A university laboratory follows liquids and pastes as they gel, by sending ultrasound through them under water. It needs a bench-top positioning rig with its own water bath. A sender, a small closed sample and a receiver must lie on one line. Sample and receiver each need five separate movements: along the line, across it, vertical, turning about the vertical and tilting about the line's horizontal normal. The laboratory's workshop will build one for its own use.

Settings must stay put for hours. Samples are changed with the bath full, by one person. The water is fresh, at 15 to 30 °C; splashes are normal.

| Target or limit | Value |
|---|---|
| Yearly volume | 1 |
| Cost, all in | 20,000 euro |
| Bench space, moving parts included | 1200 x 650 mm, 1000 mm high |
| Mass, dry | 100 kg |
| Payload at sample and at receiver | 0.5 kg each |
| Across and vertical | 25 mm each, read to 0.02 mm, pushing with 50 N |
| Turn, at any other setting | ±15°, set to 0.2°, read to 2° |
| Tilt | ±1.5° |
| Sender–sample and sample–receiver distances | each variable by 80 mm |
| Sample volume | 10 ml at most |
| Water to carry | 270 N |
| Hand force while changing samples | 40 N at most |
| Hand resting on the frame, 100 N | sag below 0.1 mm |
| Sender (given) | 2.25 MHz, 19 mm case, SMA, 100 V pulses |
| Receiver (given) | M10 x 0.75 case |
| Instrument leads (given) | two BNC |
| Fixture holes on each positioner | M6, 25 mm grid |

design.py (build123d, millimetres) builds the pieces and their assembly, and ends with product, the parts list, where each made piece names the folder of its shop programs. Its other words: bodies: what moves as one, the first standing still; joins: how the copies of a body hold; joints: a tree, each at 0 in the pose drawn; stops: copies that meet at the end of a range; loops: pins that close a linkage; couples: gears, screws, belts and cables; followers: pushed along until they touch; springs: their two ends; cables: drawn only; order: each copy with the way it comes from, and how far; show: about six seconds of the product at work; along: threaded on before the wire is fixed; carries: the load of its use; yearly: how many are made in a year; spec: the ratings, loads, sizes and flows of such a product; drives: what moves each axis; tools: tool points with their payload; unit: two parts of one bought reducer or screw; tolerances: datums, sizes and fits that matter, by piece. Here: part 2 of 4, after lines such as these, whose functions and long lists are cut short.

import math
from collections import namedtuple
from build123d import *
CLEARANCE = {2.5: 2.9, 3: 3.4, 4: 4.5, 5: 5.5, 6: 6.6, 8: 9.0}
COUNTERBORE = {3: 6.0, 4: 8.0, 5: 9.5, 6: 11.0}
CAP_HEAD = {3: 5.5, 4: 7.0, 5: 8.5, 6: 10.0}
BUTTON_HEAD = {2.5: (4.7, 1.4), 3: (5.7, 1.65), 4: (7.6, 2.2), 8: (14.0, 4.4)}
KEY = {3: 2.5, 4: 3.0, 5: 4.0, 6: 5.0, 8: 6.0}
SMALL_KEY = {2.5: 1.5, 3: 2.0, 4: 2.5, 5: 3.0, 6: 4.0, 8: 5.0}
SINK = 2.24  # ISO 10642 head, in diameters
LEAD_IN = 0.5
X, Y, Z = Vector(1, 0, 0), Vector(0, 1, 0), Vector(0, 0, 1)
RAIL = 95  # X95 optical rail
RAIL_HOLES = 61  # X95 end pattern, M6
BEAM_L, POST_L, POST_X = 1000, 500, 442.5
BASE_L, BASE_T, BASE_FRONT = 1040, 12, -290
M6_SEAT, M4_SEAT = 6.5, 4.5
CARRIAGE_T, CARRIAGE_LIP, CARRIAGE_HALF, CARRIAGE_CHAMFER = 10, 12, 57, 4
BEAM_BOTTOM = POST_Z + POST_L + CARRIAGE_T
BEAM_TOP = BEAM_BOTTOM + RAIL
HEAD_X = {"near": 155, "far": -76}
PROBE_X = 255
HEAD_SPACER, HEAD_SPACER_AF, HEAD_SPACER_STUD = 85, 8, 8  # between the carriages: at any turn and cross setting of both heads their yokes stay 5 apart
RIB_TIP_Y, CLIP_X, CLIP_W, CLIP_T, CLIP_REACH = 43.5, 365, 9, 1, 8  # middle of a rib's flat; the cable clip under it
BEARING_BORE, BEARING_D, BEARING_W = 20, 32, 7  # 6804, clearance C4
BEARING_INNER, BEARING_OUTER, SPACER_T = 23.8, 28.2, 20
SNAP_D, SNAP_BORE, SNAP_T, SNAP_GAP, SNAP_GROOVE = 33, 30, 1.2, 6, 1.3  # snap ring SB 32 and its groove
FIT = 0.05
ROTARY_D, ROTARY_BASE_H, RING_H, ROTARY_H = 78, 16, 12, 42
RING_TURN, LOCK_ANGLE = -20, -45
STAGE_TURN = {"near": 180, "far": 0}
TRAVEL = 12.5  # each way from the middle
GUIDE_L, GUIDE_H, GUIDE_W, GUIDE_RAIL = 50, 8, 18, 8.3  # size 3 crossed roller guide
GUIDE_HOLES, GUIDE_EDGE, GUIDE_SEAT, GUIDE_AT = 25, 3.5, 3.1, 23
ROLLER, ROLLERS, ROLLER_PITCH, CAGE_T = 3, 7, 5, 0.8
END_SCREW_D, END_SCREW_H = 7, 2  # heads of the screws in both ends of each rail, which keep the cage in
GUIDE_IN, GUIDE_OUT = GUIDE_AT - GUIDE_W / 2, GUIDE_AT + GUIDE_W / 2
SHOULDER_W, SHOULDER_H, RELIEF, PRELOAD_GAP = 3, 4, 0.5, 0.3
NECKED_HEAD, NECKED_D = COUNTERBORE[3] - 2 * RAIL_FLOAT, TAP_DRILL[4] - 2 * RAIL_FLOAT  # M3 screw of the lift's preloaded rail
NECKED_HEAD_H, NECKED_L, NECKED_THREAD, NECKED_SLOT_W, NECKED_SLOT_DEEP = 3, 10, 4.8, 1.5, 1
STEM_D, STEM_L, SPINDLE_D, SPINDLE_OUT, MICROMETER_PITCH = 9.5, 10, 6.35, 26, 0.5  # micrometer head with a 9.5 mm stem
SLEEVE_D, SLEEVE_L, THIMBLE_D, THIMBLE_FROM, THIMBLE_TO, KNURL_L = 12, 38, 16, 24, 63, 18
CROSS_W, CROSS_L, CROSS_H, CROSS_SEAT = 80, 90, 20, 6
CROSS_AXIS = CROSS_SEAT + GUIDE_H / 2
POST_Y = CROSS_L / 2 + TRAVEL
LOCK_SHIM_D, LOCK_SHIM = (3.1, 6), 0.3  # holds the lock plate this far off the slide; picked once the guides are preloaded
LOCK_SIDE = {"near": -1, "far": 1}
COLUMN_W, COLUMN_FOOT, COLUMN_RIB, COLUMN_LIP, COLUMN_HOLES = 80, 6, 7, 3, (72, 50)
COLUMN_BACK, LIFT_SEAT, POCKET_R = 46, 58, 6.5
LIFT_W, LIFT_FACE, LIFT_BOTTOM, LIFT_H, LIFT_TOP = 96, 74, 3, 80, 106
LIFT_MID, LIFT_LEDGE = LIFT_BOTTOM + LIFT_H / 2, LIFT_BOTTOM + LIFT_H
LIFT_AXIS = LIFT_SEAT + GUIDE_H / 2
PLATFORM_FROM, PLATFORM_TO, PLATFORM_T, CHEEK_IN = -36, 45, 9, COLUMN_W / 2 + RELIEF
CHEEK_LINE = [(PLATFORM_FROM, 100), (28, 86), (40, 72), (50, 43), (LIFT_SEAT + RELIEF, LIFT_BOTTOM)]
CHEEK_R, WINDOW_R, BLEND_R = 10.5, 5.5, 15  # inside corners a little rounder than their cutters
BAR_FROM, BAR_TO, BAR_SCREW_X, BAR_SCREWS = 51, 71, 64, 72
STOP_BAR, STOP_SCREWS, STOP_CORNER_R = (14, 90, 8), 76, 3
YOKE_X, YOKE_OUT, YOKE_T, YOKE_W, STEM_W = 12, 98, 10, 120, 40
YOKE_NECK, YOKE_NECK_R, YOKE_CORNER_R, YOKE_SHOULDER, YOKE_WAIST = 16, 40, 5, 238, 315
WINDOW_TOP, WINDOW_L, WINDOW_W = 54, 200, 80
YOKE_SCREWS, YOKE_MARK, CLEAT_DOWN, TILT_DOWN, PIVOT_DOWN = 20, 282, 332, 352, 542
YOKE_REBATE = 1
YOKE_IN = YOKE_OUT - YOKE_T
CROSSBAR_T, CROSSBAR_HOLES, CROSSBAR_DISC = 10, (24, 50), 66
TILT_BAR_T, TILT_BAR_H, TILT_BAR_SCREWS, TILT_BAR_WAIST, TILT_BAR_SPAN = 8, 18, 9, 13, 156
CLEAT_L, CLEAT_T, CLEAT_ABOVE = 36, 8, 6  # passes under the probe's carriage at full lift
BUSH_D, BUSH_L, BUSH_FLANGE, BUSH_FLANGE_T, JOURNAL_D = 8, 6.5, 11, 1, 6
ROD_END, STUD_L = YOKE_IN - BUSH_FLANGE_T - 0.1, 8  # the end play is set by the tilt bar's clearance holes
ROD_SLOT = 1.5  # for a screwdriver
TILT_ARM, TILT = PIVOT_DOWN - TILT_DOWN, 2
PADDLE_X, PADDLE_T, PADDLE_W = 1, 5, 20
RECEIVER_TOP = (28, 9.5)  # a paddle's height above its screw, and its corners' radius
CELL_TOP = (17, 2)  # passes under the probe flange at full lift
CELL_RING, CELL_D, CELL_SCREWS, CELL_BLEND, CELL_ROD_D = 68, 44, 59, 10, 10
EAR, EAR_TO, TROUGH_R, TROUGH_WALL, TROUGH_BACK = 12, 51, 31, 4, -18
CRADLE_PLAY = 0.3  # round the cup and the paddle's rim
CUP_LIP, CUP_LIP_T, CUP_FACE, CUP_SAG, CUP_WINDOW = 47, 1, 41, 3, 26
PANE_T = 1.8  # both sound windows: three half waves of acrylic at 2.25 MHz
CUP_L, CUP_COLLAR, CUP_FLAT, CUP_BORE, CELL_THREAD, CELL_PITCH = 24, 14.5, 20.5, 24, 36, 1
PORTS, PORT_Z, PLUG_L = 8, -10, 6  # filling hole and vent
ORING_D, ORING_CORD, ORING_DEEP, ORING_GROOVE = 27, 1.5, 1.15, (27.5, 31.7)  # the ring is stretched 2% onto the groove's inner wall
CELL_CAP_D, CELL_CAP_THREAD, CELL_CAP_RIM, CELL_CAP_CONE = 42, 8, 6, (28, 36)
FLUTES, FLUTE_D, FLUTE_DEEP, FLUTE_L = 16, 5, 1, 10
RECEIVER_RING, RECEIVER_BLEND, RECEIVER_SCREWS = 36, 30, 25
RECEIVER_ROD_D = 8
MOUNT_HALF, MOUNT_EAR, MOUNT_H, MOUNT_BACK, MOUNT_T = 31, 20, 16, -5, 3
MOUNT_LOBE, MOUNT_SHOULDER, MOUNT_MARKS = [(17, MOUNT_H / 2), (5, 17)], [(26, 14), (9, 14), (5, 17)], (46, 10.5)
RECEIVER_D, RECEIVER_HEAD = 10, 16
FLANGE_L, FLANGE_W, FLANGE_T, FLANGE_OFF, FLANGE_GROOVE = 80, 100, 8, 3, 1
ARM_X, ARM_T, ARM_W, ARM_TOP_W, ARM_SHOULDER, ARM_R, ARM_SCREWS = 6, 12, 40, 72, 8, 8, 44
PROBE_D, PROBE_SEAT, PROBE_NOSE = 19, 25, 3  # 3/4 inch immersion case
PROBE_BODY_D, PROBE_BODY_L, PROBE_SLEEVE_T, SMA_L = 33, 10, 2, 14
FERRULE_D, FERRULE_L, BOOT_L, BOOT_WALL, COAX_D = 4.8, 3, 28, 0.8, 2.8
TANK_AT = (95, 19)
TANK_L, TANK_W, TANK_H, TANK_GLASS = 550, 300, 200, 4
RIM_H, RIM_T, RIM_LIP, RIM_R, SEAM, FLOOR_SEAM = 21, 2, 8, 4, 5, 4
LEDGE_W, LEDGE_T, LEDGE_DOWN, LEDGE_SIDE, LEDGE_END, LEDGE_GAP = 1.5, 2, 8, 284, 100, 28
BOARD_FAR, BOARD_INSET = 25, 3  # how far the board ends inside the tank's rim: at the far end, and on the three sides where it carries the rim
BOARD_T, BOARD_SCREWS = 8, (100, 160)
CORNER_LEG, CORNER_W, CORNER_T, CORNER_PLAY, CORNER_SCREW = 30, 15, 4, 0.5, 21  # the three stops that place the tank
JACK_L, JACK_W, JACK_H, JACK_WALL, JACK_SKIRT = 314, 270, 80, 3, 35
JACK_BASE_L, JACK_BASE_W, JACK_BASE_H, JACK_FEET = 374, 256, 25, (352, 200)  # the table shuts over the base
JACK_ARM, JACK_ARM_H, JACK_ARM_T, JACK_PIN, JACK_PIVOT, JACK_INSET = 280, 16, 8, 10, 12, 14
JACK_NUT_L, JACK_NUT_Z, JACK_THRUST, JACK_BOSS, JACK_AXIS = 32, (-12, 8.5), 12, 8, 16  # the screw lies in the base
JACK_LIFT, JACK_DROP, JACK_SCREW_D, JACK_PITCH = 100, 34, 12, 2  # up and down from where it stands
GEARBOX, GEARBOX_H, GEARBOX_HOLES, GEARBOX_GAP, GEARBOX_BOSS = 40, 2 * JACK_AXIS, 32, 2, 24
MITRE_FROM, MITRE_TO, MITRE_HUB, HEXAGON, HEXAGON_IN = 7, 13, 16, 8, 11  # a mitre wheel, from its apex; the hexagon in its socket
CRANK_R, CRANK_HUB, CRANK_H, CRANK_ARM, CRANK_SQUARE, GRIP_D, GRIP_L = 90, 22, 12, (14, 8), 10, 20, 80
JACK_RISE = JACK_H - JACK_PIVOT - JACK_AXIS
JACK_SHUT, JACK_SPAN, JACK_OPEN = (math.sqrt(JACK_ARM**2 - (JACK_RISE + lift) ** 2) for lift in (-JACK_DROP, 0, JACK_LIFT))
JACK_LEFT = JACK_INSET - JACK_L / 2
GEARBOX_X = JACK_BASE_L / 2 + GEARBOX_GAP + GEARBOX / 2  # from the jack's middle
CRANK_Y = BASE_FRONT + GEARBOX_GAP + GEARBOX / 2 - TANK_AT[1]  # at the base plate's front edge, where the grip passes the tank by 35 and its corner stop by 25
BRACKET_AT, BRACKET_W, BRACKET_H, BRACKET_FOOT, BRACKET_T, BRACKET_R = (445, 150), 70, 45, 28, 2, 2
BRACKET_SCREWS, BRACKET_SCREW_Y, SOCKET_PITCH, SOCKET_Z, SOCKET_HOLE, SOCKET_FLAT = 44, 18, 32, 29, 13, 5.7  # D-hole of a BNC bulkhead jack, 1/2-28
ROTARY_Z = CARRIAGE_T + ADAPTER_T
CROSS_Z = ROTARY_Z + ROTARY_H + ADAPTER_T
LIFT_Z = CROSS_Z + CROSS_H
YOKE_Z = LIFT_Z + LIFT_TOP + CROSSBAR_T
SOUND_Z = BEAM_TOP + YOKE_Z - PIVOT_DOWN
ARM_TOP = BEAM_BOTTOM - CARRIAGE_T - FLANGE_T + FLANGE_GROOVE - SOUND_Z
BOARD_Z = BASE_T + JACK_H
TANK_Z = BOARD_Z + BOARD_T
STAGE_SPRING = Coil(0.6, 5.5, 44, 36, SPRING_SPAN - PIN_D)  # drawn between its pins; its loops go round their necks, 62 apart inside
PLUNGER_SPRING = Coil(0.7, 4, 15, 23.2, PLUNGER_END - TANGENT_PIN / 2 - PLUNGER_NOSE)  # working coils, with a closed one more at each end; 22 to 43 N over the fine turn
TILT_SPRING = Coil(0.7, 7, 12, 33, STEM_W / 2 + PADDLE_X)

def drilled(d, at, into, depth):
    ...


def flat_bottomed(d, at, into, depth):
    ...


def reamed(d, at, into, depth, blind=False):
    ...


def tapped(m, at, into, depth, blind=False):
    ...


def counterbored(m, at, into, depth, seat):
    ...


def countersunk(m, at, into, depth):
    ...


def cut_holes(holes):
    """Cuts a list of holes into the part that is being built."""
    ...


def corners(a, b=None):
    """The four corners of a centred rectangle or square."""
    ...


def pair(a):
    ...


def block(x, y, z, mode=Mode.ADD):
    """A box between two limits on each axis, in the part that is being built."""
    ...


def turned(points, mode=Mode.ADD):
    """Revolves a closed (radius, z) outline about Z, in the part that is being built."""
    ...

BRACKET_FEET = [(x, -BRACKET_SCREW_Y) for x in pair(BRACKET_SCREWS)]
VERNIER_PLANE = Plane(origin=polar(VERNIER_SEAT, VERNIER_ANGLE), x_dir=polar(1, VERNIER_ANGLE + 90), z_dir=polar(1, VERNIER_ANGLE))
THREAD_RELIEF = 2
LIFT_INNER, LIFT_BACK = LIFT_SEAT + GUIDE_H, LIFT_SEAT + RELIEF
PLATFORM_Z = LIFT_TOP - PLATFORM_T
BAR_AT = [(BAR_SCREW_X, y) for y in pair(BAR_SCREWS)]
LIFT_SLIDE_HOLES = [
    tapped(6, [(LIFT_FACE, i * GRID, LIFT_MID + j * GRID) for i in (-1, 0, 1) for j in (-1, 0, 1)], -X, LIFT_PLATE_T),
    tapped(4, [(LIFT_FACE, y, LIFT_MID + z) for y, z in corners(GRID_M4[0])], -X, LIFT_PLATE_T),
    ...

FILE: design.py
def make_lift_slide():
    with BuildPart() as p:
        with BuildSketch(Plane.XZ) as side:
            Polygon((LIFT_FACE, LIFT_BOTTOM), (LIFT_FACE, LIFT_LEDGE), (PLATFORM_TO, LIFT_TOP), (PLATFORM_FROM, LIFT_TOP), *CHEEK_LINE, align=None)
            fillet([v for v in side.vertices() if (round(v.X, 1), round(v.Y, 1)) in CHEEK_LINE[1:4]], BLEND_R)
        extrude(amount=LIFT_W / 2, both=True)
        with BuildSketch(Plane.YZ.offset(LIFT_BACK)):  # room for the column, between the cheeks
            with Locations((0, PLATFORM_Z)):
                RectangleRounded(2 * CHEEK_IN, 2 * LIFT_TOP, CHEEK_R, align=(Align.CENTER, Align.MAX))
        extrude(amount=PLATFORM_FROM - LIFT_BACK, mode=Mode.SUBTRACT)
        with BuildSketch(Plane.XY.offset(LIFT_LEDGE)):  # window for the micrometer bar
            with Locations((PLATFORM_TO, 0)):
                RectangleRounded(LIFT_FACE, 2 * CHEEK_IN, WINDOW_R, align=(Align.MIN, Align.CENTER))
        extrude(amount=LIFT_TOP, mode=Mode.SUBTRACT)
        block((LIFT_BACK, LIFT_INNER), (-GUIDE_OUT, GUIDE_OUT + PRELOAD_GAP), (LIFT_BOTTOM, LIFT_LEDGE), Mode.SUBTRACT)
        block((LIFT_INNER, LIFT_INNER + RELIEF), pair(2 * GUIDE_AT), (LIFT_BOTTOM, LIFT_LEDGE), Mode.SUBTRACT)
        cut_holes(LIFT_SLIDE_HOLES)
    return p.part


NECKED_OUTLINE = [(0, -NECKED_L), (1, -NECKED_L), (1.5, LEAD_IN - NECKED_L), (1.5, NECKED_THREAD - NECKED_L), (NECKED_D / 2, NECKED_THREAD - NECKED_L),
                  (NECKED_D / 2, 0), (NECKED_HEAD / 2, 0), (NECKED_HEAD / 2, NECKED_HEAD_H), (0, NECKED_HEAD_H)]


def make_necked_screw():
    """M3, tightened with 0.3 N m. Its neck lies in the core of the rail's M4 thread, and its head in the rail's counterbore."""
    with BuildPart() as p:
        turned(NECKED_OUTLINE)
        block(pair(NECKED_HEAD), pair(NECKED_SLOT_W), (NECKED_HEAD_H - NECKED_SLOT_DEEP, NECKED_HEAD_H), Mode.SUBTRACT)
    return p.part


MICROMETER_BAR_HOLES = [
    reamed(STEM_D, [(LIFT_AXIS, 0, STEM_L)], -Z, STEM_L),
    drilled(CLEARANCE[4], [(x, y, STEM_L) for x, y in BAR_AT], -Z, STEM_L),
    tapped(3, [(BAR_FROM, 0, STEM_L / 2)], X, LIFT_AXIS - STEM_D / 2 - BAR_FROM + 0.5),
]


def make_micrometer_bar():
    with BuildPart() as p:
        block((BAR_FROM, BAR_TO), pair(COLUMN_W), (0, STEM_L))
        cut_holes(MICROMETER_BAR_HOLES)
    return p.part


STOP_SEAT = 3.5
STOP_BAR_HOLES = [
    counterbored(3, [(0, y, 0) for y in pair(STOP_SCREWS)], Z, STOP_BAR[2], STOP_SEAT),
    drilled(STEM_D, [(0, 0, 0)], Z, STOP_BAR[2]),
    drilled(2.5, [(STOP_BAR[0] / 2, 0, STOP_BAR[2] / 2)], -X, STOP_BAR[0] / 2),
]


def make_stop_bar():
    with BuildPart() as p:
        with BuildSketch():
            RectangleRounded(*STOP_BAR[:2], STOP_CORNER_R)
        extrude(amount=STOP_BAR[2])
        cut_holes(STOP_BAR_HOLES)
    return p.part


# ================================================================ yokes
CROSSBAR_HALF = YOKE_IN + YOKE_REBATE
CROSSBAR_PLATE_HOLES = [
    tapped(5, [(x, y, CROSSBAR_T) for x, y in corners(*CROSSBAR_HOLES)], -Z, CROSSBAR_T),
    *[tapped(4, [(x, s * CROSSBAR_HALF, CROSSBAR_T / 2) for x in pair(YOKE_SCREWS)], -s * Y, 9, blind=True) for s in (-1, 1)],
]


def make_crossbar():
    with BuildPart() as p:
        with BuildSketch() as outline:
            Rectangle(STEM_W, 2 * CROSSBAR_HALF)
            Circle(CROSSBAR_DISC / 2)
            fillet([v for v in outline.vertices() if abs(abs(v.X) - STEM_W / 2) < 0.01 and abs(v.Y) < CROSSBAR_DISC / 2], BLEND_R)
        extrude(amount=CROSSBAR_T)
        cut_holes(CROSSBAR_PLATE_HOLES)
    return p.part


YOKE_HOLES = [
    counterbored(4, [(x, 0, -CROSSBAR_T / 2) for x in pair(YOKE_SCREWS)], Y, YOKE_T, M4_SEAT),
    countersunk(4, [(x, 0, -CLEAT_DOWN) for x in pair(YOKE_SCREWS)], Y, YOKE_T),
    drilled(2.5, [(0, 0, -YOKE_MARK)], Y, YOKE_T),
    flat_bottomed(BUSH_D, [(0, YOKE_T, -PIVOT_DOWN)], -Y, BUSH_L + 0.5),
]


def make_yoke():
    stem, half = STEM_W / 2, YOKE_W / 2
    with BuildPart() as p:
        with BuildSketch(Plane.XZ) as outline:
            with BuildLine():
                Polyline((0, 0), (stem, 0), (stem, -YOKE_NECK))
                neck = JernArc((stem, -YOKE_NECK), (0, -1), YOKE_NECK_R, 90)
                Line(neck @ 1, (half, -YOKE_SHOULDER))
                TangentArc((stem, -YOKE_WAIST), (half, -YOKE_SHOULDER), tangent=(0, 1))
                Line((stem, -YOKE_WAIST), (stem, -PIVOT_DOWN))
                JernArc((stem, -PIVOT_DOWN), (0, -1), stem, -90)
                mirror(about=Plane.YZ)
            make_face()
            fillet([v for v in outline.vertices() if abs(v.X) > half - 0.01], YOKE_CORNER_R)
            with Locations((0, -WINDOW_TOP - WINDOW_L / 2)):
                SlotOverall(WINDOW_L, WINDOW_W, rotation=90, mode=Mode.SUBTRACT)
        extrude(amount=YOKE_T, dir=Y)
        block(pair(STEM_W), (YOKE_T - YOKE_REBATE, YOKE_T), (-CROSSBAR_T, 0), Mode.SUBTRACT)
        cut_holes(YOKE_HOLES)
    return p.part


CLEAT_SCREW_Z = TILT_DOWN - CLEAT_DOWN
CLEAT_HOLES = [
    tapped(4, [(x, -CLEAT_T / 2, CLEAT_SCREW_Z) for x in pair(YOKE_SCREWS)], Y, CLEAT_T),
    tapped(4, [(-STEM_W / 2, 0, z) for z in pair(TILT_BAR_SCREWS)], X, 9.5, blind=True),
]


def make_cleat():
    with BuildPart() as p:
        block((-STEM_W / 2, CLEAT_L - STEM_W / 2), pair(CLEAT_T), (-TILT_BAR_H / 2, CLEAT_SCREW_Z + CLEAT_ABOVE))
        cut_holes(CLEAT_HOLES)
    return p.part


CLEAT_Y = YOKE_IN - CLEAT_T / 2
TILT_BAR_AT = corners(2 * CLEAT_Y, TILT_BAR_SCREWS)
TILT_BAR_HOLES = [
    drilled(CLEARANCE[4], [(0, y, z) for y, z in TILT_BAR_AT], -X, TILT_BAR_T),
    tapped(4, [(0, 0, 0)], -X, TILT_BAR_T),
]


def make_tilt_bar():
    with BuildPart() as p:
        with BuildSketch(Plane.YZ):
            Rectangle(2 * YOKE_OUT, TILT_BAR_H)
            with Locations(*[(0, z) for z in pair(TILT_BAR_WAIST + TILT_BAR_H)]):
                RectangleRounded(TILT_BAR_SPAN, TILT_BAR_H, POCKET_R, mode=Mode.SUBTRACT)
        extrude(amount=-TILT_BAR_T)
        cut_holes(TILT_BAR_HOLES)
    return p.part


BUSH_BORE = JOURNAL_D + 0.18  # closes by half of that when pressed in; the rod's shoulder keeps the bush from walking out
BUSH_OUTLINE = [(BUSH_BORE / 2, -BUSH_FLANGE_T), (BUSH_FLANGE / 2, -BUSH_FLANGE_T), (BUSH_FLANGE / 2, 0), (BUSH_D / 2 + FIT, 0),
                (BUSH_D / 2 + FIT, BUSH_L - LEAD_IN), (BUSH_D / 2 + FIT - LEAD_IN, BUSH_L), (BUSH_BORE / 2, BUSH_L)]


def make_pivot_bush():
    with BuildPart() as p:
        turned(BUSH_OUTLINE)
    return p.part


def rod_outline(d, start):
    """(radius, z) outline of a pivot rod: M5 stud below z = 0, journal at the top."""
    length, journal = ROD_END - start, JOURNAL_D / 2
    end = length + BUSH_L + BUSH_FLANGE_T - LEAD_IN
    return [(0, -STUD_L), (2, -STUD_L), (2.5, LEAD_IN - STUD_L), (2.5, -THREAD_RELIEF), (2, -THREAD_RELIEF), (2, 0), (d / 2, 0),
            (d / 2, length), (journal, length), (journal, end - LEAD_IN), (journal - LEAD_IN, end), (0, end)]


# Cradle and receiver mount are anodised inside their threads too, and the studs are set in with thread sealant, which keeps the bath off the two metals.
CELL_ROD, RECEIVER_ROD = rod_outline(CELL_ROD_D, EAR_TO), rod_outline(RECEIVER_ROD_D, MOUNT_HALF)


def pivot_rod(outline):
    end = outline[-1][1]
    with BuildPart() as p:
        turned(outline)
        block(pair(JOURNAL_D), pair(ROD_SLOT), (end - ROD_SLOT, end), Mode.SUBTRACT)
    return p.part


def make_cell_rod():
    return pivot_rod(CELL_ROD)


def make_receiver_rod():
    return pivot_rod(RECEIVER_ROD)


def paddle(ring, bore, flat, blend, top, holes):
    """A tilt lever in its own plane, with the sound axis at the origin; its bore is flattened at the height flat."""
    above, corner = top
    with BuildPart() as p:
        with BuildSketch() as outline:
            Circle(ring / 2)
            RectangleRounded(PADDLE_W, TILT_ARM + above, corner, align=(Align.CENTER, Align.MIN))
            fillet([v for v in outline.vertices() if abs(abs(v.X) - PADDLE_W / 2) < 0.01 and v.Y < ring], blend)
            Circle(bore / 2, mode=Mode.SUBTRACT)
            if flat:
                with Locations((0, flat)):
                    Rectangle(2 * math.sqrt(bore**2 / 4 - flat**2), bore / 2 - flat + 1, align=(Align.CENTER, Align.MIN))
            with Locations((0, TILT_ARM)):
                Circle(2.5, mode=Mode.SUBTRACT)
        extrude(amount=PADDLE_T)
        cut_holes(holes)
    return p.part


CELL_PADDLE_HOLES = [drilled(CLEARANCE[3], [(x, 0, PADDLE_T) for x in pair(CELL_SCREWS)], -Z, PADDLE_T)]
RECEIVER_PADDLE_HOLES = [tapped(2.5, [(0, y, PADDLE_T) for y in pair(RECEIVER_SCREWS)], -Z, PADDLE_T)]
RECEIVER_HOLE = RECEIVER_D + 0.2


def make_cell_paddle():
    return paddle(CELL_RING, CELL_D + 0.2, CUP_FLAT + 0.1, CELL_BLEND, CELL_TOP, CELL_PADDLE_HOLES)


def make_receiver_paddle():
    return paddle(RECEIVER_RING, RECEIVER_HOLE + 0.3, None, RECEIVER_BLEND, RECEIVER_TOP, RECEIVER_PADDLE_HOLES)


CRADLE_HOLES = [
    tapped(3, [(PADDLE_X, y, 0) for y in pair(CELL_SCREWS)], -X, 5.3, blind=True),
    *[tapped(5, [(0, s * EAR_TO, 0)], -s * Y, STUD_L + 2, blind=True) for s in (-1, 1)],
]


# The cradle alone holds the two rods in line. The paddle is only its lever: 0.15 N m on the two screws puts 8 MPa under their washers.
def make_cell_cradle():
    with BuildPart() as p:
        with BuildSketch(Plane.YZ.offset(-EAR / 2)) as outline:
            Circle(TROUGH_R)
            Rectangle(2 * EAR_TO, EAR)
            fillet([v for v in outline.vertices() if abs(v.X) < TROUGH_R and v.Y < -1], POCKET_R)
            Circle(CELL_D / 2 + CRADLE_PLAY, mode=Mode.SUBTRACT)
        extrude(amount=EAR)
        with BuildSketch(Plane.YZ.offset(TROUGH_BACK)):
            Circle(TROUGH_R)
            Circle(TROUGH_R - TROUGH_WALL, mode=Mode.SUBTRACT)
        extrude(amount=-EAR / 2 - TROUGH_BACK)
        split(bisect_by=Plane.XY.offset(EAR / 2), keep=Keep.BOTTOM)
        with BuildSketch(Plane.YZ.offset(PADDLE_X)):  # seat of the paddle
            Circle(CELL_RING / 2 + CRADLE_PLAY)
        extrude(amount=EAR, mode=Mode.SUBTRACT)
        cut_holes(CRADLE_HOLES)
    return p.part


CUP_BACK, CUP_FLOOR = CUP_LIP_T - CUP_L, CUP_LIP_T - CUP_SAG - PANE_T
CUP_RELIEF_D = CELL_THREAD - 1.5
CUP_DISH = [(CUP_FACE / 2, CUP_LIP_T), (CUP_WINDOW / 2, CUP_LIP_T - CUP_SAG)]
CUP_PORTS = [tapped(4, [(x, CUP_FLAT, PORT_Z) for x in pair(PORTS)], -Y, 10.5)]


# The sample (9 ml, 19.2 long) lies between two flat, parallel windows of cast acrylic. Each passes 0.85 of a pulse's peak from 0 to 5 degrees and 0.6 at 26,
# and more than half the power at any frequency from 1 to 4 MHz. The cup is cemented into the annealed paddle.
# The cap is shut first, on the empty cell; a syringe then fills it through one port until it runs out of the other, and the two plugs go in.
# The cap comes off only for cleaning. The ports stand 33 above a full bath as the jack is drawn; ten turns of its crank put the cell under water.
def make_cell_cup():
    thread, relief, bore = CELL_THREAD / 2, -CUP_COLLAR - THREAD_RELIEF, CUP_BORE / 2
    with BuildPart() as p:
        turned([(0, CUP_LIP_T - CUP_SAG), *CUP_DISH[::-1], (CUP_LIP / 2, CUP_LIP_T), (CUP_LIP / 2, 0), (CELL_D / 2, 0), (CELL_D / 2, -CUP_COLLAR),
                (CUP_RELIEF_D / 2, -CUP_COLLAR), (CUP_RELIEF_D / 2, relief), (thread, relief), (thread, CUP_BACK + LEAD_IN), (thread - LEAD_IN, CUP_BACK),
                (bore, CUP_BACK), (bore, CUP_FLOOR), (0, CUP_FLOOR)])
        with BuildSketch(Plane.XY.offset(CUP_BACK)):  # groove of the O-ring
            Circle(ORING_GROOVE[1] / 2)
            Circle(ORING_GROOVE[0] / 2, mode=Mode.SUBTRACT)
        extrude(amount=ORING_DEEP, mode=Mode.SUBTRACT)
        block(pair(CELL_D), (CUP_FLAT, CELL_D), (-CUP_COLLAR, 0), Mode.SUBTRACT)  # keys the cup in the paddle, and seats the plugs
        cut_holes(CUP_PORTS)
    return p.part


CELL_CAP_FLOOR = CELL_CAP_RIM + PANE_T
CELL_CAP_L = CELL_CAP_FLOOR + CELL_CAP_THREAD
CELL_CAP_DISH = [(CELL_CAP_CONE[1] / 2, 0), (CELL_CAP_CONE[0] / 2, CELL_CAP_RIM)]
FLUTE_R = CELL_CAP_D / 2 + FLUTE_D / 2 - FLUTE_DEEP


def make_cell_cap():
    """Clear, so that bubbles show; its floor is the rear window, and its fluted rim stands out behind the cradle."""
    r, thread = CELL_CAP_D / 2, CELL_THREAD / 2
    with BuildPart() as p:
        turned([(0, CELL_CAP_RIM), *CELL_CAP_DISH[::-1], (r, 0), (r, CELL_CAP_L - LEAD_IN), (r - LEAD_IN, CELL_CAP_L), (thread, CELL_CAP_L),
                (thread, CELL_CAP_FLOOR), (0, CELL_CAP_FLOOR)])
        with BuildSketch():
            with PolarLocations(FLUTE_R, FLUTES):
                Circle(FLUTE_D / 2)
        extrude(amount=FLUTE_L, mode=Mode.SUBTRACT)
    return p.part


MOUNT_FACE = PADDLE_X + PADDLE_T + MOUNT_T
RECEIVER_MOUNT_HOLES = [
    drilled(RECEIVER_HOLE, [(MOUNT_FACE, 0, 0)], -X, MOUNT_T),
    drilled(CLEARANCE[2.5], [(MOUNT_FACE, 0, z) for z in pair(RECEIVER_SCREWS)], -X, MOUNT_T),
    drilled(2.5, [(MOUNT_FACE, y, MOUNT_MARKS[1]) for y in pair(MOUNT_MARKS[0])], -X, MOUNT_FACE - MOUNT_BACK),
    *[tapped(5, [(0, s * MOUNT_HALF, 0)], -s * Y, MOUNT_HALF - MOUNT_EAR) for s in (-1, 1)],
]


def make_receiver_mount():
    side = [*[(y, -z) for y, z in MOUNT_LOBE[::-1]], *[(MOUNT_HALF, z) for z in pair(MOUNT_H)], *MOUNT_SHOULDER]
    with BuildPart() as p:
        with BuildSketch(Plane.YZ.offset(MOUNT_BACK)) as outline:
            Polygon(*side, *[(-y, z) for y, z in side[::-1]], align=None)
            fillet([v for v in outline.vertices() if abs(v.X) < MOUNT_HALF - 1], WINDOW_R)
            fillet([v for v in outline.vertices() if abs(v.X) > MOUNT_HALF - 1], 2)
        extrude(amount=MOUNT_FACE - MOUNT_BACK)
        block((MOUNT_BACK, MOUNT_FACE - MOUNT_T), pair(2 * MOUNT_EAR), pair(2 * RECEIVER_RING), Mode.SUBTRACT)
        cut_holes(RECEIVER_MOUNT_HOLES)
    return p.part


# ================================================================ probe holder
ARM_SCREW_AT = [(ARM_X + ARM_T / 2, y) for y in pair(ARM_SCREWS)]
PROBE_FLANGE_HOLES = [
    tapped(6, [(x, y, FLANGE_T) for x, y in corners(RAIL_HOLES)], -Z, FLANGE_T),
    countersunk(5, [(x, y, FLANGE_T) for x, y in ARM_SCREW_AT], -Z, FLANGE_T),
]


def make_probe_flange():
    with BuildPart() as p:
        block([FLANGE_OFF + x for x in pair(FLANGE_L)], pair(FLANGE_W), (0, FLANGE_T))
        block((ARM_X - 0.1, ARM_X + ARM_T + 0.1), pair(FLANGE_W), (0, FLANGE_GROOVE), Mode.SUBTRACT)
        cut_holes(PROBE_FLANGE_HOLES)
    return p.part


PROBE_ARM_HOLES = [
    tapped(5, [(ARM_T / 2, y, ARM_TOP) for y in pair(ARM_SCREWS)], -Z, 10.5, blind=True),
    tapped(4, [(ARM_T / 2, ARM_W / 2, 0)], -Y, (ARM_W - PROBE_SEAT) / 2 + 0.5),
]


def make_probe_arm():
    half = ARM_W / 2
    with BuildPart() as p:
        with BuildSketch(Plane.YZ):
            with BuildLine():
                Polyline((0, ARM_TOP), (ARM_TOP_W / 2, ARM_TOP), (ARM_TOP_W / 2, ARM_TOP - ARM_SHOULDER))
                shoulder = JernArc((ARM_TOP_W / 2, ARM_TOP - ARM_SHOULDER), (0, -1), ARM_R, -90)
                neck = JernArc(shoulder @ 1, (-1, 0), ARM_R, 90)
                Line(neck @ 1, (half, 0))
                JernArc((half, 0), (0, -1), half, -90)
                mirror(about=Plane.YZ)
            make_face()
            Circle(PROBE_SEAT / 2, mode=Mode.SUBTRACT)
        extrude(amount=ARM_T, dir=X)
        cut_holes(PROBE_ARM_HOLES)
    return p.part


PROBE_SLEEVE_OUTLINE = [(PROBE_D / 2 + FIT, 0), (PROBE_SEAT / 2 - FIT - LEAD_IN, 0), (PROBE_SEAT / 2 - FIT, LEAD_IN), (PROBE_SEAT / 2 - FIT, ARM_T),
                        (PROBE_BODY_D / 2, ARM_T), (PROBE_BODY_D / 2, ARM_T + PROBE_SLEEVE_T), (PROBE_D / 2 + FIT, ARM_T + PROBE_SLEEVE_T)]
PROBE_SLEEVE_HOLES = [drilled(CLEARANCE[4], [(0, PROBE_SEAT / 2, ARM_T / 2)], -Y, (PROBE_SEAT - PROBE_D) / 2 + 0.5)]


def make_probe_sleeve():
    with BuildPart() as p:
        turned(PROBE_SLEEVE_OUTLINE)
        cut_holes(PROBE_SLEEVE_HOLES)
    return p.part


# ================================================================ tank board
CORNER_X, CORNER_Y = TANK_L / 2 + CORNER_PLAY, TANK_W / 2 + CORNER_PLAY
CORNERS = [Pos(x, y, 0) * Rot(0, 0, turn) for x, y, turn in ((CORNER_X, -CORNER_Y, -90), (CORNER_X, CORNER_Y, 0), (-CORNER_X, CORNER_Y, 90))]
CORNER_HOLES = [countersunk(4, [(CORNER_W / 2, -CORNER_SCREW, CORNER_T), (-CORNER_SCREW, CORNER_W / 2, CORNER_T)], -Z, CORNER_T)]
BOARD_HOLES = [
    countersunk(5, [(x, y, BOARD_T) for x, y in corners(*BOARD_SCREWS)], -Z, BOARD_T),
    tapped(4, [(c * Pos(x, y, BOARD_T)).position for c in CORNERS for x, y, _ in CORNER_HOLES[0].at], -Z, BOARD_T),  # drilled to suit the tank as bought
]


def make_tank_board():
    """Carries the tank's bottom rim along both sides and the near end; the bottom pane stays 2 above it."""
    with BuildPart() as p:
        with BuildSketch() as outline:
            with Locations((BOARD_FAR - TANK_L / 2, 0)):
                Rectangle(TANK_L - BOARD_FAR - BOARD_INSET, TANK_W - 2 * BOARD_INSET, align=(Align.MIN, Align.CENTER))
            with Locations(*[c * Pos(CORNER_W, CORNER_W) for c in CORNERS]):  # ears for the corner stops
                Rectangle(CORNER_LEG + CORNER_W, CORNER_LEG + CORNER_W, align=Align.MAX)
            fillet(outline.vertices(), WINDOW_R)
        extrude(amount=BOARD_T)
        cut_holes(BOARD_HOLES)
    return p.part


def make_corner_stop():
    """Its origin is the inner corner. It is low enough for the emptied tank to be lifted over it, under the tools."""
    with BuildPart() as p:
        with BuildSketch() as outline:
            with Locations((CORNER_W, CORNER_W)):
                RectangleRounded(CORNER_LEG + CORNER_W, CORNER_LEG + CORNER_W, WINDOW_R, align=Align.MAX)
            Rectangle(CORNER_LEG, CORNER_LEG, align=Align.MAX, mode=Mode.SUBTRACT)
            fillet([v for v in outline.vertices() if max(v.X, v.Y) < 0.01], RIM_R / 2)
        extrude(amount=CORNER_T)
        cut_holes(CORNER_HOLES)
    return p.part


def make_socket_bracket():
    with BuildPart() as p:
        with BuildSketch(Plane.YZ) as side:
            Polygon((-BRACKET_FOOT, 0), (0, 0), (0, BRACKET_H), (-BRACKET_T, BRACKET_H), (-BRACKET_T, BRACKET_T), (-BRACKET_FOOT, BRACKET_T), align=None)
            fillet([v for v in side.vertices() if (v.X, v.Y) == (0, 0)], BRACKET_R + BRACKET_T)
            fillet([v for v in side.vertices() if (v.X, v.Y) == (-BRACKET_T, BRACKET_T)], BRACKET_R)
        extrude(amount=BRACKET_W / 2, both=True)
        cut_holes([drilled(CLEARANCE[4], [(x, y, 0) for x, y in BRACKET_FEET], Z, BRACKET_T)])
        with BuildSketch(Plane.XZ):
            with Locations(*[(x, SOCKET_Z) for x in pair(SOCKET_PITCH)]):
                Circle(SOCKET_HOLE / 2)
            Rectangle(BRACKET_W, SOCKET_Z + SOCKET_FLAT, align=(Align.CENTER, Align.MIN), mode=Mode.INTERSECT)
        extrude(amount=BRACKET_T, mode=Mode.SUBTRACT)
    return p.part


def spring(coil):
    with BuildPart() as p:
        with BuildSketch():
            Circle(coil.outer / 2)
            Circle(coil.outer / 2 - coil.wire, mode=Mode.SUBTRACT)
        extrude(amount=coil.fitted)
    return p.part


def make_stage_spring():
    return spring(STAGE_SPRING)


def make_plunger_spring():
    return spring(PLUNGER_SPRING)


def make_tilt_spring():
    return spring(TILT_SPRING)


# ================================================================ bought parts
def socket_screw(head, m, length, key, top, deep):
    """A screw from the (radius, z) outline of its head, with a hexagon socket."""
    with BuildPart() as p:
        turned([(0, -length), (0.39 * m, -length), (m / 2, 0.11 * m - length), *head, (0, top)])
        with BuildSketch(Plane.XY.offset(top)):
            RegularPolygon(key / 2, 6, major_radius=False)
        extrude(amount=-deep, mode=Mode.SUBTRACT)
    return p.part


def cap_screw(m, length):
    r = CAP_HEAD[m] / 2
    return socket_screw([(m / 2, 0), (r, 0), (r, 0.9 * m), (0.9 * r, m)], m, length, KEY[m], m, 0.55 * m)


def button_screw(m, length):
    r, h = BUTTON_HEAD[m][0] / 2, BUTTON_HEAD[m][1]
    return socket_screw([(m / 2, 0), (r, 0), (r, 0.15 * h), (0.9 * r, 0.4 * h), (0.42 * r, h)], m, length, SMALL_KEY[m], h, 0.6 * h)


def sunk_screw(m, length):
    return socket_screw([(m / 2, -(SINK - 1) * m / 2), (SINK * m / 2, 0)], m, length, SMALL_KEY[m], 0, 0.44 * m)


def set_screw(m, length):
    return socket_screw([(m / 2, 0)], m, length, m / 2, 0, 0.39 * length)

def thumb_screw(m, length, d, h):
    with BuildPart() as p:
        turned([(0, -length), (0.39 * m, -length), (m / 2, 0.11 * m - length), (m / 2, 0), (d / 2, 0), (d / 2, h - 0.4), (d / 2 - 0.4, h), (0, h)])
    return p.part


def dowel(d, length):
    with BuildPart() as p:
        Cylinder(d / 2, length, align=(Align.CENTER, Align.CENTER, Align.MIN))
        chamfer(p.edges().filter_by(GeomType.CIRCLE), d / 10)
    return p.part


def ring(inner, outer, height):
    with BuildPart() as p:
        turned([(inner / 2, 0), (outer / 2, 0), (outer / 2, height), (inner / 2, height)])
    return p.part


def thin_nut(m, across, height):
    with BuildPart() as p:
        with BuildSketch():
            RegularPolygon(across / 2, 6, major_radius=False)
            Circle(m / 2, mode=Mode.SUBTRACT)
        extrude(amount=height)
    return p.part


def make_head_spacer():
    with BuildPart() as p:
        with BuildSketch():
            RegularPolygon(HEAD_SPACER_AF / 2, 6, major_radius=False)
        extrude(amount=HEAD_SPACER)
        turned([(0, -HEAD_SPACER_STUD), (2, -HEAD_SPACER_STUD), (2.5, LEAD_IN - HEAD_SPACER_STUD), (2.5, 0), (0, 0)])
        cut_holes([tapped(5, [(0, 0, HEAD_SPACER)], -Z, HEAD_SPACER_STUD + 2, blind=True)])
    return p.part


def make_stop_nut():  # M4 nylon-insert nut
    with BuildPart() as p:
        add(thin_nut(4, 7, 3.2))
        add(ring(4, 6.6, 5))
    return p.part


def make_bearing_outer():
    with BuildPart() as p:
        turned([(BEARING_OUTER / 2, 0), (BEARING_D / 2, 0), (BEARING_D / 2, BEARING_W), (BEARING_OUTER / 2, BEARING_W), (BEARING_OUTER / 2, BEARING_W - 0.3),
                (BEARING_INNER / 2 + FIT, BEARING_W - 0.3), (BEARING_INNER / 2 + FIT, 0.3), (BEARING_OUTER / 2, 0.3)])
    return p.part


def make_snap_ring():
    with BuildPart() as p:
        add(ring(SNAP_BORE, SNAP_D, SNAP_T))
        block((0, SNAP_D), pair(SNAP_GAP), (0, SNAP_T), Mode.SUBTRACT)
    return p.part


def make_guide_rail():
    """One V-rail of a guide with its two end screws, on the -x side of the rollers; its seat is the underside."""
    apex, face = ROLLER / math.sqrt(2), GUIDE_RAIL - GUIDE_W / 2
    with BuildPart() as p:
        block((-GUIDE_W / 2, face), pair(GUIDE_L), pair(GUIDE_H))
        with BuildSketch(Plane.XZ):
            RegularPolygon(apex, 4)
        extrude(amount=GUIDE_L / 2, both=True, mode=Mode.SUBTRACT)
        with Locations(*[(GUIDE_EDGE - GUIDE_W / 2, y, GUIDE_H / 2) for y in pair(GUIDE_HOLES)]):
            CounterBoreHole(2, COUNTERBORE[3] / 2, GUIDE_SEAT)
        with Locations(*[Plane(origin=(face - END_SCREW_D / 2, s * GUIDE_L / 2, 0), z_dir=s * Y) for s in (-1, 1)]):
            Cylinder(END_SCREW_D / 2, END_SCREW_H, align=(Align.CENTER, Align.CENTER, Align.MIN))
    return p.part


def make_roller_cage():
    with BuildPart() as p:
        Box(CAGE_T, ROLLERS * ROLLER_PITCH, GUIDE_H - 2)
        for i in range(ROLLERS):
            with Locations((0, (i - ROLLERS // 2) * ROLLER_PITCH, 0)):
                Cylinder(ROLLER / 2, ROLLER - 0.2, rotation=(0, 45 if i % 2 else -45, 0))
    return p.part


def make_micrometer_sleeve():
    bore, collar = SPINDLE_D / 2, SLEEVE_D / 2
    with BuildPart() as p:
        turned([(bore, -STEM_L), (STEM_D / 2 - 0.3, -STEM_L), (STEM_D / 2, 0.3 - STEM_L), (STEM_D / 2, 0), (collar, 0), (collar, SLEEVE_L), (bore, SLEEVE_L)])
        for mm in range(0, 26):  # millimetre scale
            block((collar - 0.25, collar + 1), (-2.5 if mm % 5 == 0 else -1.5, 1), [THIMBLE_FROM - TRAVEL + mm + z for z in pair(0.25)], Mode.SUBTRACT)
    return p.part


def make_micrometer_thimble():
    spindle, r, inner, floor = SPINDLE_D / 2, THIMBLE_D / 2, SLEEVE_D / 2 + 0.1, SLEEVE_L + TRAVEL
    knurl = THIMBLE_TO - 4 - KNURL_L
    with BuildPart() as p:
        turned([(0, -SPINDLE_OUT), (spindle, -SPINDLE_OUT), (spindle, floor), (inner, floor), (inner, THIMBLE_FROM), (inner + 0.4, THIMBLE_FROM), (r - 0.5, knurl - 6),
                (r - 0.5, knurl), (r, knurl), (r, knurl + KNURL_L), (r - 0.5, knurl + KNURL_L), (r - 0.5, THIMBLE_TO - 1), (r - 1.5, THIMBLE_TO), (0, THIMBLE_TO)])
        with BuildSketch(Plane.XY.offset(knurl)):
            with PolarLocations(r + 0.15, 24):
                RegularPolygon(0.55, 4)
        extrude(amount=KNURL_L, mode=Mode.SUBTRACT)
    return p.part


def make_cell_seal():
    with BuildPart() as p:
        Torus((ORING_D + ORING_CORD) / 2, ORING_CORD / 2)
    return p.part


RECEIVER_TAIL = 22


def make_receiver():
    head, body = RECEIVER_HEAD / 2, RECEIVER_D / 2
    with BuildPart() as p:
        turned([(0, -RECEIVER_TAIL), (2, -RECEIVER_TAIL), (3, -16), (body, -16), (body, 0), (head, 0), (head, 1.5), (head - 1, 2.5), (4.5, 2.5), (4.5, 5), (2.5, 5), (2.5, 4), (0, 4)])
    return p.part


PROBE_BACK = ARM_T + PROBE_SLEEVE_T + PROBE_BODY_L


def make_probe():
    r, body, shoulder = PROBE_D / 2, PROBE_BODY_D / 2, ARM_T + PROBE_SLEEVE_T
    with BuildPart() as p:
        turned([(0, -PROBE_NOSE), (r - LEAD_IN, -PROBE_NOSE), (r, LEAD_IN - PROBE_NOSE), (r, shoulder), (body, shoulder), (body, PROBE_BACK), (0, PROBE_BACK)])
    return p.part


def make_probe_back():
    r = PROBE_BODY_D / 2
    with BuildPart() as p:
        turned([(0, 0), (r, 0), (r, 1.5), (r - LEAD_IN, 2), (0, 2)])
    return p.part


def make_probe_connector():
    with BuildPart() as p:
        turned([(0, 0), (5, 0), (5, 1.5), (3.2, 1.5), (3.2, SMA_L - FERRULE_L), (FERRULE_D / 2, SMA_L - FERRULE_L), (FERRULE_D / 2, SMA_L), (0, SMA_L)])
        with BuildSketch(Plane.XY.offset(4)):  # SMA coupling nut, 8 across flats
            RegularPolygon(4, 6, major_radius=False)
        extrude(amount=5.5)
    return p.part


def make_probe_boot():
    """Shrunk over ferrule and cable; its glue lining keeps the bath out of the plug's rear, and the SMA's own gasket seals the coupling."""
    ferrule, cable = FERRULE_D / 2, COAX_D / 2
    with BuildPart() as p:
        turned([(ferrule, 0), (ferrule + BOOT_WALL, 0), (ferrule + BOOT_WALL, 2 * FERRULE_L), (cable + BOOT_WALL, BOOT_L), (cable, BOOT_L),
                (cable, FERRULE_L), (ferrule, FERRULE_L)])
    return p.part


CLIP_LOOP = COAX_D / 2 + CLIP_T


def make_cable_clip():
    with BuildPart() as p:
        with BuildSketch(Plane.YZ):
            Polygon((CLIP_W / 2, 0), (CLIP_W / 2, CLIP_T), (-CLIP_REACH, CLIP_T), (-CLIP_REACH, 0), align=None)
            with Locations((-CLIP_REACH, CLIP_LOOP)):
                Circle(CLIP_LOOP)
                Circle(COAX_D / 2, mode=Mode.SUBTRACT)
        extrude(amount=CLIP_W / 2, both=True)
        cut_holes([drilled(CLEARANCE[4], [(0, 0, 0)], Z, CLIP_T)])
    return p.part


BNC_THREAD, BNC_PITCH, BNC_THREAD_L, BNC_BARREL, BNC_TAIL = 12.7, 0.907, 9, 9.6, 20


def make_bnc_socket():
    r = BNC_THREAD / 2
    with BuildPart() as p:
        turned([(0, -BNC_TAIL), (2.5, -BNC_TAIL), (2.5, -10), (5, -10), (5, -3), (8.5, -3), (8.5, 0), (r, 0), (r, BNC_THREAD_L),
                (BNC_BARREL / 2, BNC_THREAD_L), (BNC_BARREL / 2, 21), (4.1, 21), (4.1, 13), (0, 13)])
        block((SOCKET_FLAT - 0.2, r), pair(BNC_THREAD), (0, BNC_THREAD_L), Mode.SUBTRACT)
    return p.part


GLASS_L, GLASS_W = TANK_L - 2 * RIM_T, TANK_W - 2 * RIM_T
SEAMS = corners(GLASS_L - SEAM, GLASS_W - SEAM)


def make_tank_glass():
    with BuildPart() as p:
        block(pair(GLASS_L), pair(GLASS_W), (RIM_T, TANK_H - RIM_T))
        block(pair(GLASS_L - 2 * TANK_GLASS), pair(GLASS_W - 2 * TANK_GLASS), (RIM_T + TANK_GLASS, TANK_H), Mode.SUBTRACT)
        with BuildSketch():
            with Locations(*SEAMS):
                Rectangle(SEAM, SEAM)
        extrude(amount=TANK_H, mode=Mode.SUBTRACT)
    return p.part


def make_tank_seam():
    with BuildPart() as p:
        block(pair(SEAM), pair(SEAM), (RIM_T, TANK_H - RIM_T))
    return p.part


def make_tank_floor_seam():
    inner_l, inner_w = GLASS_L - 2 * TANK_GLASS, GLASS_W - 2 * TANK_GLASS
    with BuildPart() as p:
        with BuildSketch(Plane.XY.offset(RIM_T + TANK_GLASS)):
            Rectangle(inner_l, inner_w)
            Rectangle(inner_l - 2 * FLOOR_SEAM, inner_w - 2 * FLOOR_SEAM, mode=Mode.SUBTRACT)
            with Locations(*SEAMS):
                Rectangle(SEAM, SEAM, mode=Mode.SUBTRACT)
        extrude(amount=FLOOR_SEAM)
    return p.part


def make_tank_rim():
    with BuildPart() as p:
        with BuildSketch():
            RectangleRounded(TANK_L, TANK_W, RIM_R)
            RectangleRounded(TANK_L - 2 * RIM_LIP, TANK_W - 2 * RIM_LIP, RIM_R, mode=Mode.SUBTRACT)
        extrude(amount=RIM_H)
        block(pair(GLASS_L), pair(GLASS_W), (RIM_T, RIM_H), Mode.SUBTRACT)
    return p.part


def make_tank_top_rim():
    """The rim, with a skirt inside the glass and ledges for a cover pane."""
    inner_l, inner_w = TANK_L - 2 * RIM_LIP, TANK_W - 2 * RIM_LIP
    with BuildPart() as p:
        add(make_tank_rim())
        with BuildSketch():
            RectangleRounded(GLASS_L - 2 * TANK_GLASS, GLASS_W - 2 * TANK_GLASS, RIM_R + 1)
            RectangleRounded(inner_l, inner_w, RIM_R, mode=Mode.SUBTRACT)
        extrude(amount=LEDGE_DOWN + LEDGE_T)
        with BuildSketch(Plane.XY.offset(LEDGE_DOWN)):
            with Locations(*[(0, y) for y in pair(inner_w - LEDGE_W)]):
                Rectangle(LEDGE_SIDE, LEDGE_W)
            with Locations(*corners(inner_l - LEDGE_W, LEDGE_END + LEDGE_GAP)):
                Rectangle(LEDGE_W, LEDGE_END)
        extrude(amount=LEDGE_T)
    return p.part


# The jack: with the tank full, 350 N stand on the scissors. The screw pushes 1.9 kN as drawn, 0.5 kN at the top and 5.4 kN when shut, against a thrust bearing
# in the base; that is 2.2, 0.6 and 6.4 N m (friction 0.15). Two mitre gearboxes (0.9 together) take the drive to a crank at the front, which goes all round
# with 27 N as drawn and 8 N at the top; 22 turns make the whole stroke. The jack is shut only to take out the emptied tank, which needs 18 N (79 N if left full).
# Then the crank points to the right, and with both lifts up the tank slides out over it, under the tools.
JACK_OUTER_ARM = JACK_BASE_W / 2 - JACK_WALL - 0.2
JACK_INNER_ARM = JACK_OUTER_ARM - JACK_ARM_T - 0.2
JACK_HOLE = JACK_PIN + 0.2
JACK_RIGHT = JACK_LEFT + JACK_SPAN
JACK_STROKE = (JACK_SPAN - JACK_SHUT, JACK_SPAN - JACK_OPEN)
JACK_TURNS = [int(360 * mm / JACK_PITCH) for mm in JACK_STROKE]
JACK_TABLE_HOLES = [tapped(5, [(x, y, 0) for x, y in corners(*BOARD_SCREWS)], Z, JACK_BOSS)]


def cut_jack_ways(height):
    """A pivot hole and a slot in each side of the base or table that is being built."""
    with BuildSketch(Plane.XZ, mode=Mode.PRIVATE) as ways:
        with Locations((JACK_LEFT, height)):
            Circle(JACK_HOLE / 2)
        with Locations((JACK_LEFT + (JACK_SHUT + JACK_OPEN) / 2, height)):
            SlotCenterToCenter(JACK_SHUT - JACK_OPEN - 0.2, JACK_HOLE)
    extrude(ways.sketch, amount=JACK_W / 2, both=True, mode=Mode.SUBTRACT)


def make_jack_base():
    start, end = JACK_WALL + 0.5 - JACK_L / 2, JACK_L / 2 + JACK_THRUST
    with BuildPart() as p:
        block(pair(JACK_BASE_L), pair(JACK_BASE_W), (0, JACK_WALL))
        for s in (-1, 1):
            block((start, end), (s * JACK_BASE_W / 2, s * (JACK_BASE_W / 2 - JACK_WALL)), (0, JACK_BASE_H))
        block((JACK_L / 2, end), pair(JACK_BASE_W), (0, JACK_AXIS + JACK_SCREW_D))
        cut_jack_ways(JACK_AXIS)
        cut_holes([drilled(CLEARANCE[6], [(x, y, 0) for x, y in corners(*JACK_FEET)], Z, JACK_WALL), drilled(JACK_SCREW_D + 0.2, [(end, 0, JACK_AXIS)], -X, JACK_THRUST)])
    return p.part


def make_jack_table():
    """Built with its top face down."""
    with BuildPart() as p:
        with BuildSketch():
            RectangleRounded(JACK_L, JACK_W, 4)
        extrude(amount=JACK_SKIRT)
        block(pair(JACK_L - 2 * JACK_WALL), pair(JACK_W - 2 * JACK_WALL), (JACK_WALL, JACK_SKIRT), Mode.SUBTRACT)
        block((0, JACK_L / 2), pair(JACK_W - 2 * JACK_WALL), (JACK_PIVOT, JACK_SKIRT), Mode.SUBTRACT)
        with BuildSketch():
            with Locations(*corners(*BOARD_SCREWS)):
                Circle(5)
        extrude(amount=JACK_BOSS)
        cut_jack_ways(JACK_PIVOT)
        cut_holes(JACK_TABLE_HOLES)
    return p.part


def jack_arms(outer):
    """A pair of scissor arms on their pivot shaft, along x from that shaft; the outer pair pivots in the base, the inner in the table."""
    y, across = (JACK_OUTER_ARM, JACK_BASE_W) if outer else (JACK_INNER_ARM, JACK_W)
    with BuildPart() as p:
        for offset in (y - JACK_ARM_T, -y):
            with BuildSketch(Plane.XZ.offset(offset)):
                with Locations((JACK_ARM / 2, 0)):
                    SlotCenterToCenter(JACK_ARM, JACK_ARM_H)
                with Locations((JACK_ARM / 2 if outer else JACK_ARM, 0)):
                    Circle(JACK_HOLE / 2, mode=Mode.SUBTRACT)
            extrude(amount=JACK_ARM_T)
        shafts = [(0, JACK_PIN, across + 0.4)]
        if outer:
            shafts += [(JACK_ARM, JACK_PIN, JACK_W)]
        else:
            shafts += [(0, JACK_ARM_H - 1, JACK_W - 2 * JACK_WALL - 0.4), (JACK_ARM / 2, JACK_PIN, 2 * JACK_OUTER_ARM)]
        for x, d, length in shafts:
            with Locations((x, 0, 0)):
                Cylinder(d / 2, length, rotation=(90, 0, 0))
        with Locations(*[(0, s * (across / 2 + 1.7), 0) for s in (-1, 1)]):
            Cylinder(8, 3, rotation=(90, 0, 0))
    return p.part


def make_jack_nut():
    with BuildPart() as p:
        Cylinder(JACK_PIN / 2, JACK_BASE_W, rotation=(90, 0, 0))
        block(pair(JACK_NUT_L), pair(2 * (JACK_INNER_ARM - JACK_ARM_T) - 0.4), JACK_NUT_Z)
        Cylinder(JACK_SCREW_D / 2, JACK_NUT_L, rotation=(0, 90, 0), mode=Mode.SUBTRACT)
    return p.part


JACK_SCREW_L = JACK_L / 2 - JACK_LEFT - JACK_OPEN + JACK_NUT_L / 2 + 3
JACK_COLLAR, HEXAGON_END = 1.5, GEARBOX / 2 - HEXAGON_IN


def hexagon(across, start, end, mode=Mode.ADD):
    """A hexagonal bar along Z, in the part that is being built."""
    with BuildSketch(Plane.XY.offset(start), mode=Mode.PRIVATE) as section:
        RegularPolygon(across / 2, 6, major_radius=False)
    extrude(section.sketch, amount=end - start, mode=mode)


def make_jack_screw():
    """Its z = 0 is the inner face of the base's thrust block; it ends in a hexagon of 8."""
    r, collar, bar, neck = JACK_SCREW_D / 2, 8, JACK_THRUST + 0.2, JACK_THRUST + 4
    with BuildPart() as p:
        turned([(0, -JACK_SCREW_L), (r, -JACK_SCREW_L), (r, -JACK_COLLAR), (collar, -JACK_COLLAR), (collar, 0), (r, 0), (r, bar), (collar, bar), (collar, neck), (0, neck)])
        hexagon(HEXAGON, neck, GEARBOX_X - JACK_L / 2 - HEXAGON_END)
    return p.part


GEARBOX_WAYS = {"jack": (-X, -Y), "crank": (Y, Z)}
GEARBOX_SCREW_AT = [(x, y, GEARBOX_H / 2) for x, y in corners(GEARBOX_HOLES)]
CRANK_Z = GEARBOX / 2 + 1


def gearbox_case(ways):
    """Its origin is where the two shafts' axes meet."""
    with BuildPart() as p:
        with BuildSketch():
            RectangleRounded(GEARBOX, GEARBOX, 2)
        extrude(amount=GEARBOX_H / 2, both=True)
        if Z in ways:
            Cylinder(GEARBOX_BOSS / 2, GEARBOX / 2, align=(Align.CENTER, Align.CENTER, Align.MIN))
        for out in ways:
            cut_holes([drilled(2 * MITRE_TO + 1, [(0, 0, 0)], out, MITRE_TO + FIT), drilled(MITRE_HUB + FIT, [(0, 0, 0)], out, GEARBOX / 2)])
        cut_holes([drilled(CLEARANCE[4], GEARBOX_SCREW_AT, -Z, GEARBOX_H)])
    return p.part


def mitre_wheel(socket):
    """Along z from its apex, with a hexagon socket, or with a square for the crank."""
    with BuildPart() as p:
        turned([(0, MITRE_FROM), (MITRE_FROM - 0.2, MITRE_FROM), (MITRE_TO - 0.2, MITRE_TO), (MITRE_HUB / 2, MITRE_TO), (MITRE_HUB / 2, CRANK_Z), (0, CRANK_Z)])
        if socket:
            hexagon(HEXAGON + 2 * FIT, HEXAGON_END - LEAD_IN, CRANK_Z, Mode.SUBTRACT)
        else:
            block(pair(CRANK_SQUARE), pair(CRANK_SQUARE), (CRANK_Z, CRANK_Z + CRANK_H))
    return p.part


JACK_SHAFT_L = -CRANK_Y - 2 * HEXAGON_END


def make_jack_shaft():
    with BuildPart() as p:
        hexagon(HEXAGON, 0, JACK_SHAFT_L)
    return p.part


CRANK_HOLES = [tapped(4, [(-CRANK_HUB / 2, 0, CRANK_H / 2)], X, (CRANK_HUB - CRANK_SQUARE) / 2)]


def make_jack_crank():
    width, thickness = CRANK_ARM
    with BuildPart() as p:
        Cylinder(CRANK_HUB / 2, CRANK_H, align=(Align.CENTER, Align.CENTER, Align.MIN))
        with BuildSketch(Plane.XY.offset(CRANK_H)):
            with Locations((CRANK_R / 2, 0)):
                SlotCenterToCenter(CRANK_R, width)
        extrude(amount=-thickness)
        with Locations((CRANK_R, 0, CRANK_H)):
            Cylinder(GRIP_D / 2, GRIP_L, align=(Align.CENTER, Align.CENTER, Align.MIN))
        fillet(p.edges().filter_by(GeomType.CIRCLE).sort_by(Axis.Z)[-1], 4)
        block(pair(CRANK_SQUARE + FIT), pair(CRANK_SQUARE + FIT), (0, CRANK_H), Mode.SUBTRACT)
        cut_holes(CRANK_HOLES)
    return p.part


# ================================================================ places
def aim(at, way):
    """A place whose z points along way: for a screw, out of the work."""
    return Location(Plane(origin=at, z_dir=way))


def seats(holes):
    """Where the screws of counterbored or countersunk holes bear."""
    return [aim(Vector(p) + holes.into * holes.seat, -holes.into) for p in holes.at]


def each(frames, places, piece):
    return [frame * place * piece for frame in frames for place in places]


def point(frame, *at):
    return [round(v, 3) for v in (frame * Pos(*at)).position]


def way(frame, *along):
    return [round(v, 5) for v in (frame * Pos(*along)).position - frame.position]


SIDES = list(HEAD_X)
HERE, FLIP, ABOUT = Location(), Rot(0, 180, 0), Rot(0, 0, 180)
ALONG_X = Location(Plane.YZ)
FEET_AT = [Pos(s * POST_X, 0, BASE_T) for s in (1, -1)]
HANGING = [Pos(x, 0, BEAM_BOTTOM) * FLIP for x in (POST_X, -POST_X, PROBE_X)]
CAPS_AT = [Pos(0, 0, BEAM_TOP - RAIL / 2) * turn * Pos(BEAM_L / 2, 0, 0) * ALONG_X for turn in (HERE, ABOUT)]
HEADS = [Pos(HEAD_X[s], 0, BEAM_TOP) for s in SIDES]
ROTARIES = [h * Pos(0, 0, ROTARY_Z) * Rot(0, 0, STAGE_TURN[s]) for h, s in zip(HEADS, SIDES)]
RINGS = [r * Pos(0, 0, ROTARY_BASE_H) * Rot(0, 0, RING_TURN) for r in ROTARIES]
VERNIERS = [r * Location(VERNIER_PLANE) for r in ROTARIES]
ADAPTERS = [h * place for h in HEADS for place in (Pos(0, 0, CARRIAGE_T), Pos(0, 0, CROSS_Z) * FLIP)]
CROSSES = [h * Pos(0, 0, CROSS_Z) for h in HEADS]
LOCKS = [c * Rot(0, 0, 90 - 90 * LOCK_SIDE[s]) * Pos(CROSS_W / 2 + LOCK_SHIM, 0, 0) * ALONG_X for c, s in zip(CROSSES, SIDES)]
COVERS = [c * Location(Plane.XZ.offset(CROSS_L / 2)) for c in CROSSES]
LIFTS = [h * Pos(0, 0, LIFT_Z) for h in HEADS]
GUIDES = [frame for c, v in zip(CROSSES, LIFTS) for frame in (
    *[c * turn * Pos(GUIDE_AT, 0, CROSS_AXIS) for turn in (HERE, ABOUT)],
    *[v * Location(Plane((LIFT_AXIS, s * GUIDE_AT, LIFT_MID), x_dir=-s * Y, z_dir=-X)) for s in (1, -1)])]
LIFT_PRELOAD_GUIDES = GUIDES[2::4]
MICROMETERS = [frame for c, v in zip(CROSSES, LIFTS) for frame in (
    c * Location(Plane((0, POST_Y + STEM_L, CROSS_AXIS), x_dir=X, z_dir=Y)), v * Pos(LIFT_AXIS, 0, LIFT_LEDGE + STEM_L))]
YOKES = [h * Pos(YOKE_X, 0, YOKE_Z) * turn * Pos(0, -YOKE_OUT, 0) for h in HEADS for turn in (HERE, ABOUT)]
TILTS = [h * Pos(YOKE_X, 0, YOKE_Z - TILT_DOWN) for h in HEADS]
PIVOTS = CELL, RECEIVER = [Pos(HEAD_X[s] + YOKE_X, 0, SOUND_Z) for s in SIDES]
CUP = CELL * Pos(PADDLE_X + PADDLE_T, 0, 0) * ALONG_X
FLANGE = Pos(PROBE_X, 0, BEAM_BOTTOM - CARRIAGE_T - FLANGE_T)
ARM = Pos(PROBE_X + ARM_X, 0, SOUND_Z)
PROBE = ARM * ALONG_X
TANK, BOARD = Pos(*TANK_AT, TANK_Z), Pos(*TANK_AT, BOARD_Z)
JACK = Pos(*TANK_AT, BASE_T)
JACK_ANGLE = math.degrees(math.asin(JACK_RISE / JACK_ARM))
JACK_UPPER = JACK_H - JACK_PIVOT
JACK_GEARBOX, CRANK_GEARBOX = (JACK * Pos(GEARBOX_X, y, JACK_AXIS) for y in (0, CRANK_Y))
CRANK = CRANK_GEARBOX * Rot(0, 0, -JACK_TURNS[0] % 360)
TANK_CORNERS = [TANK * c for c in CORNERS]
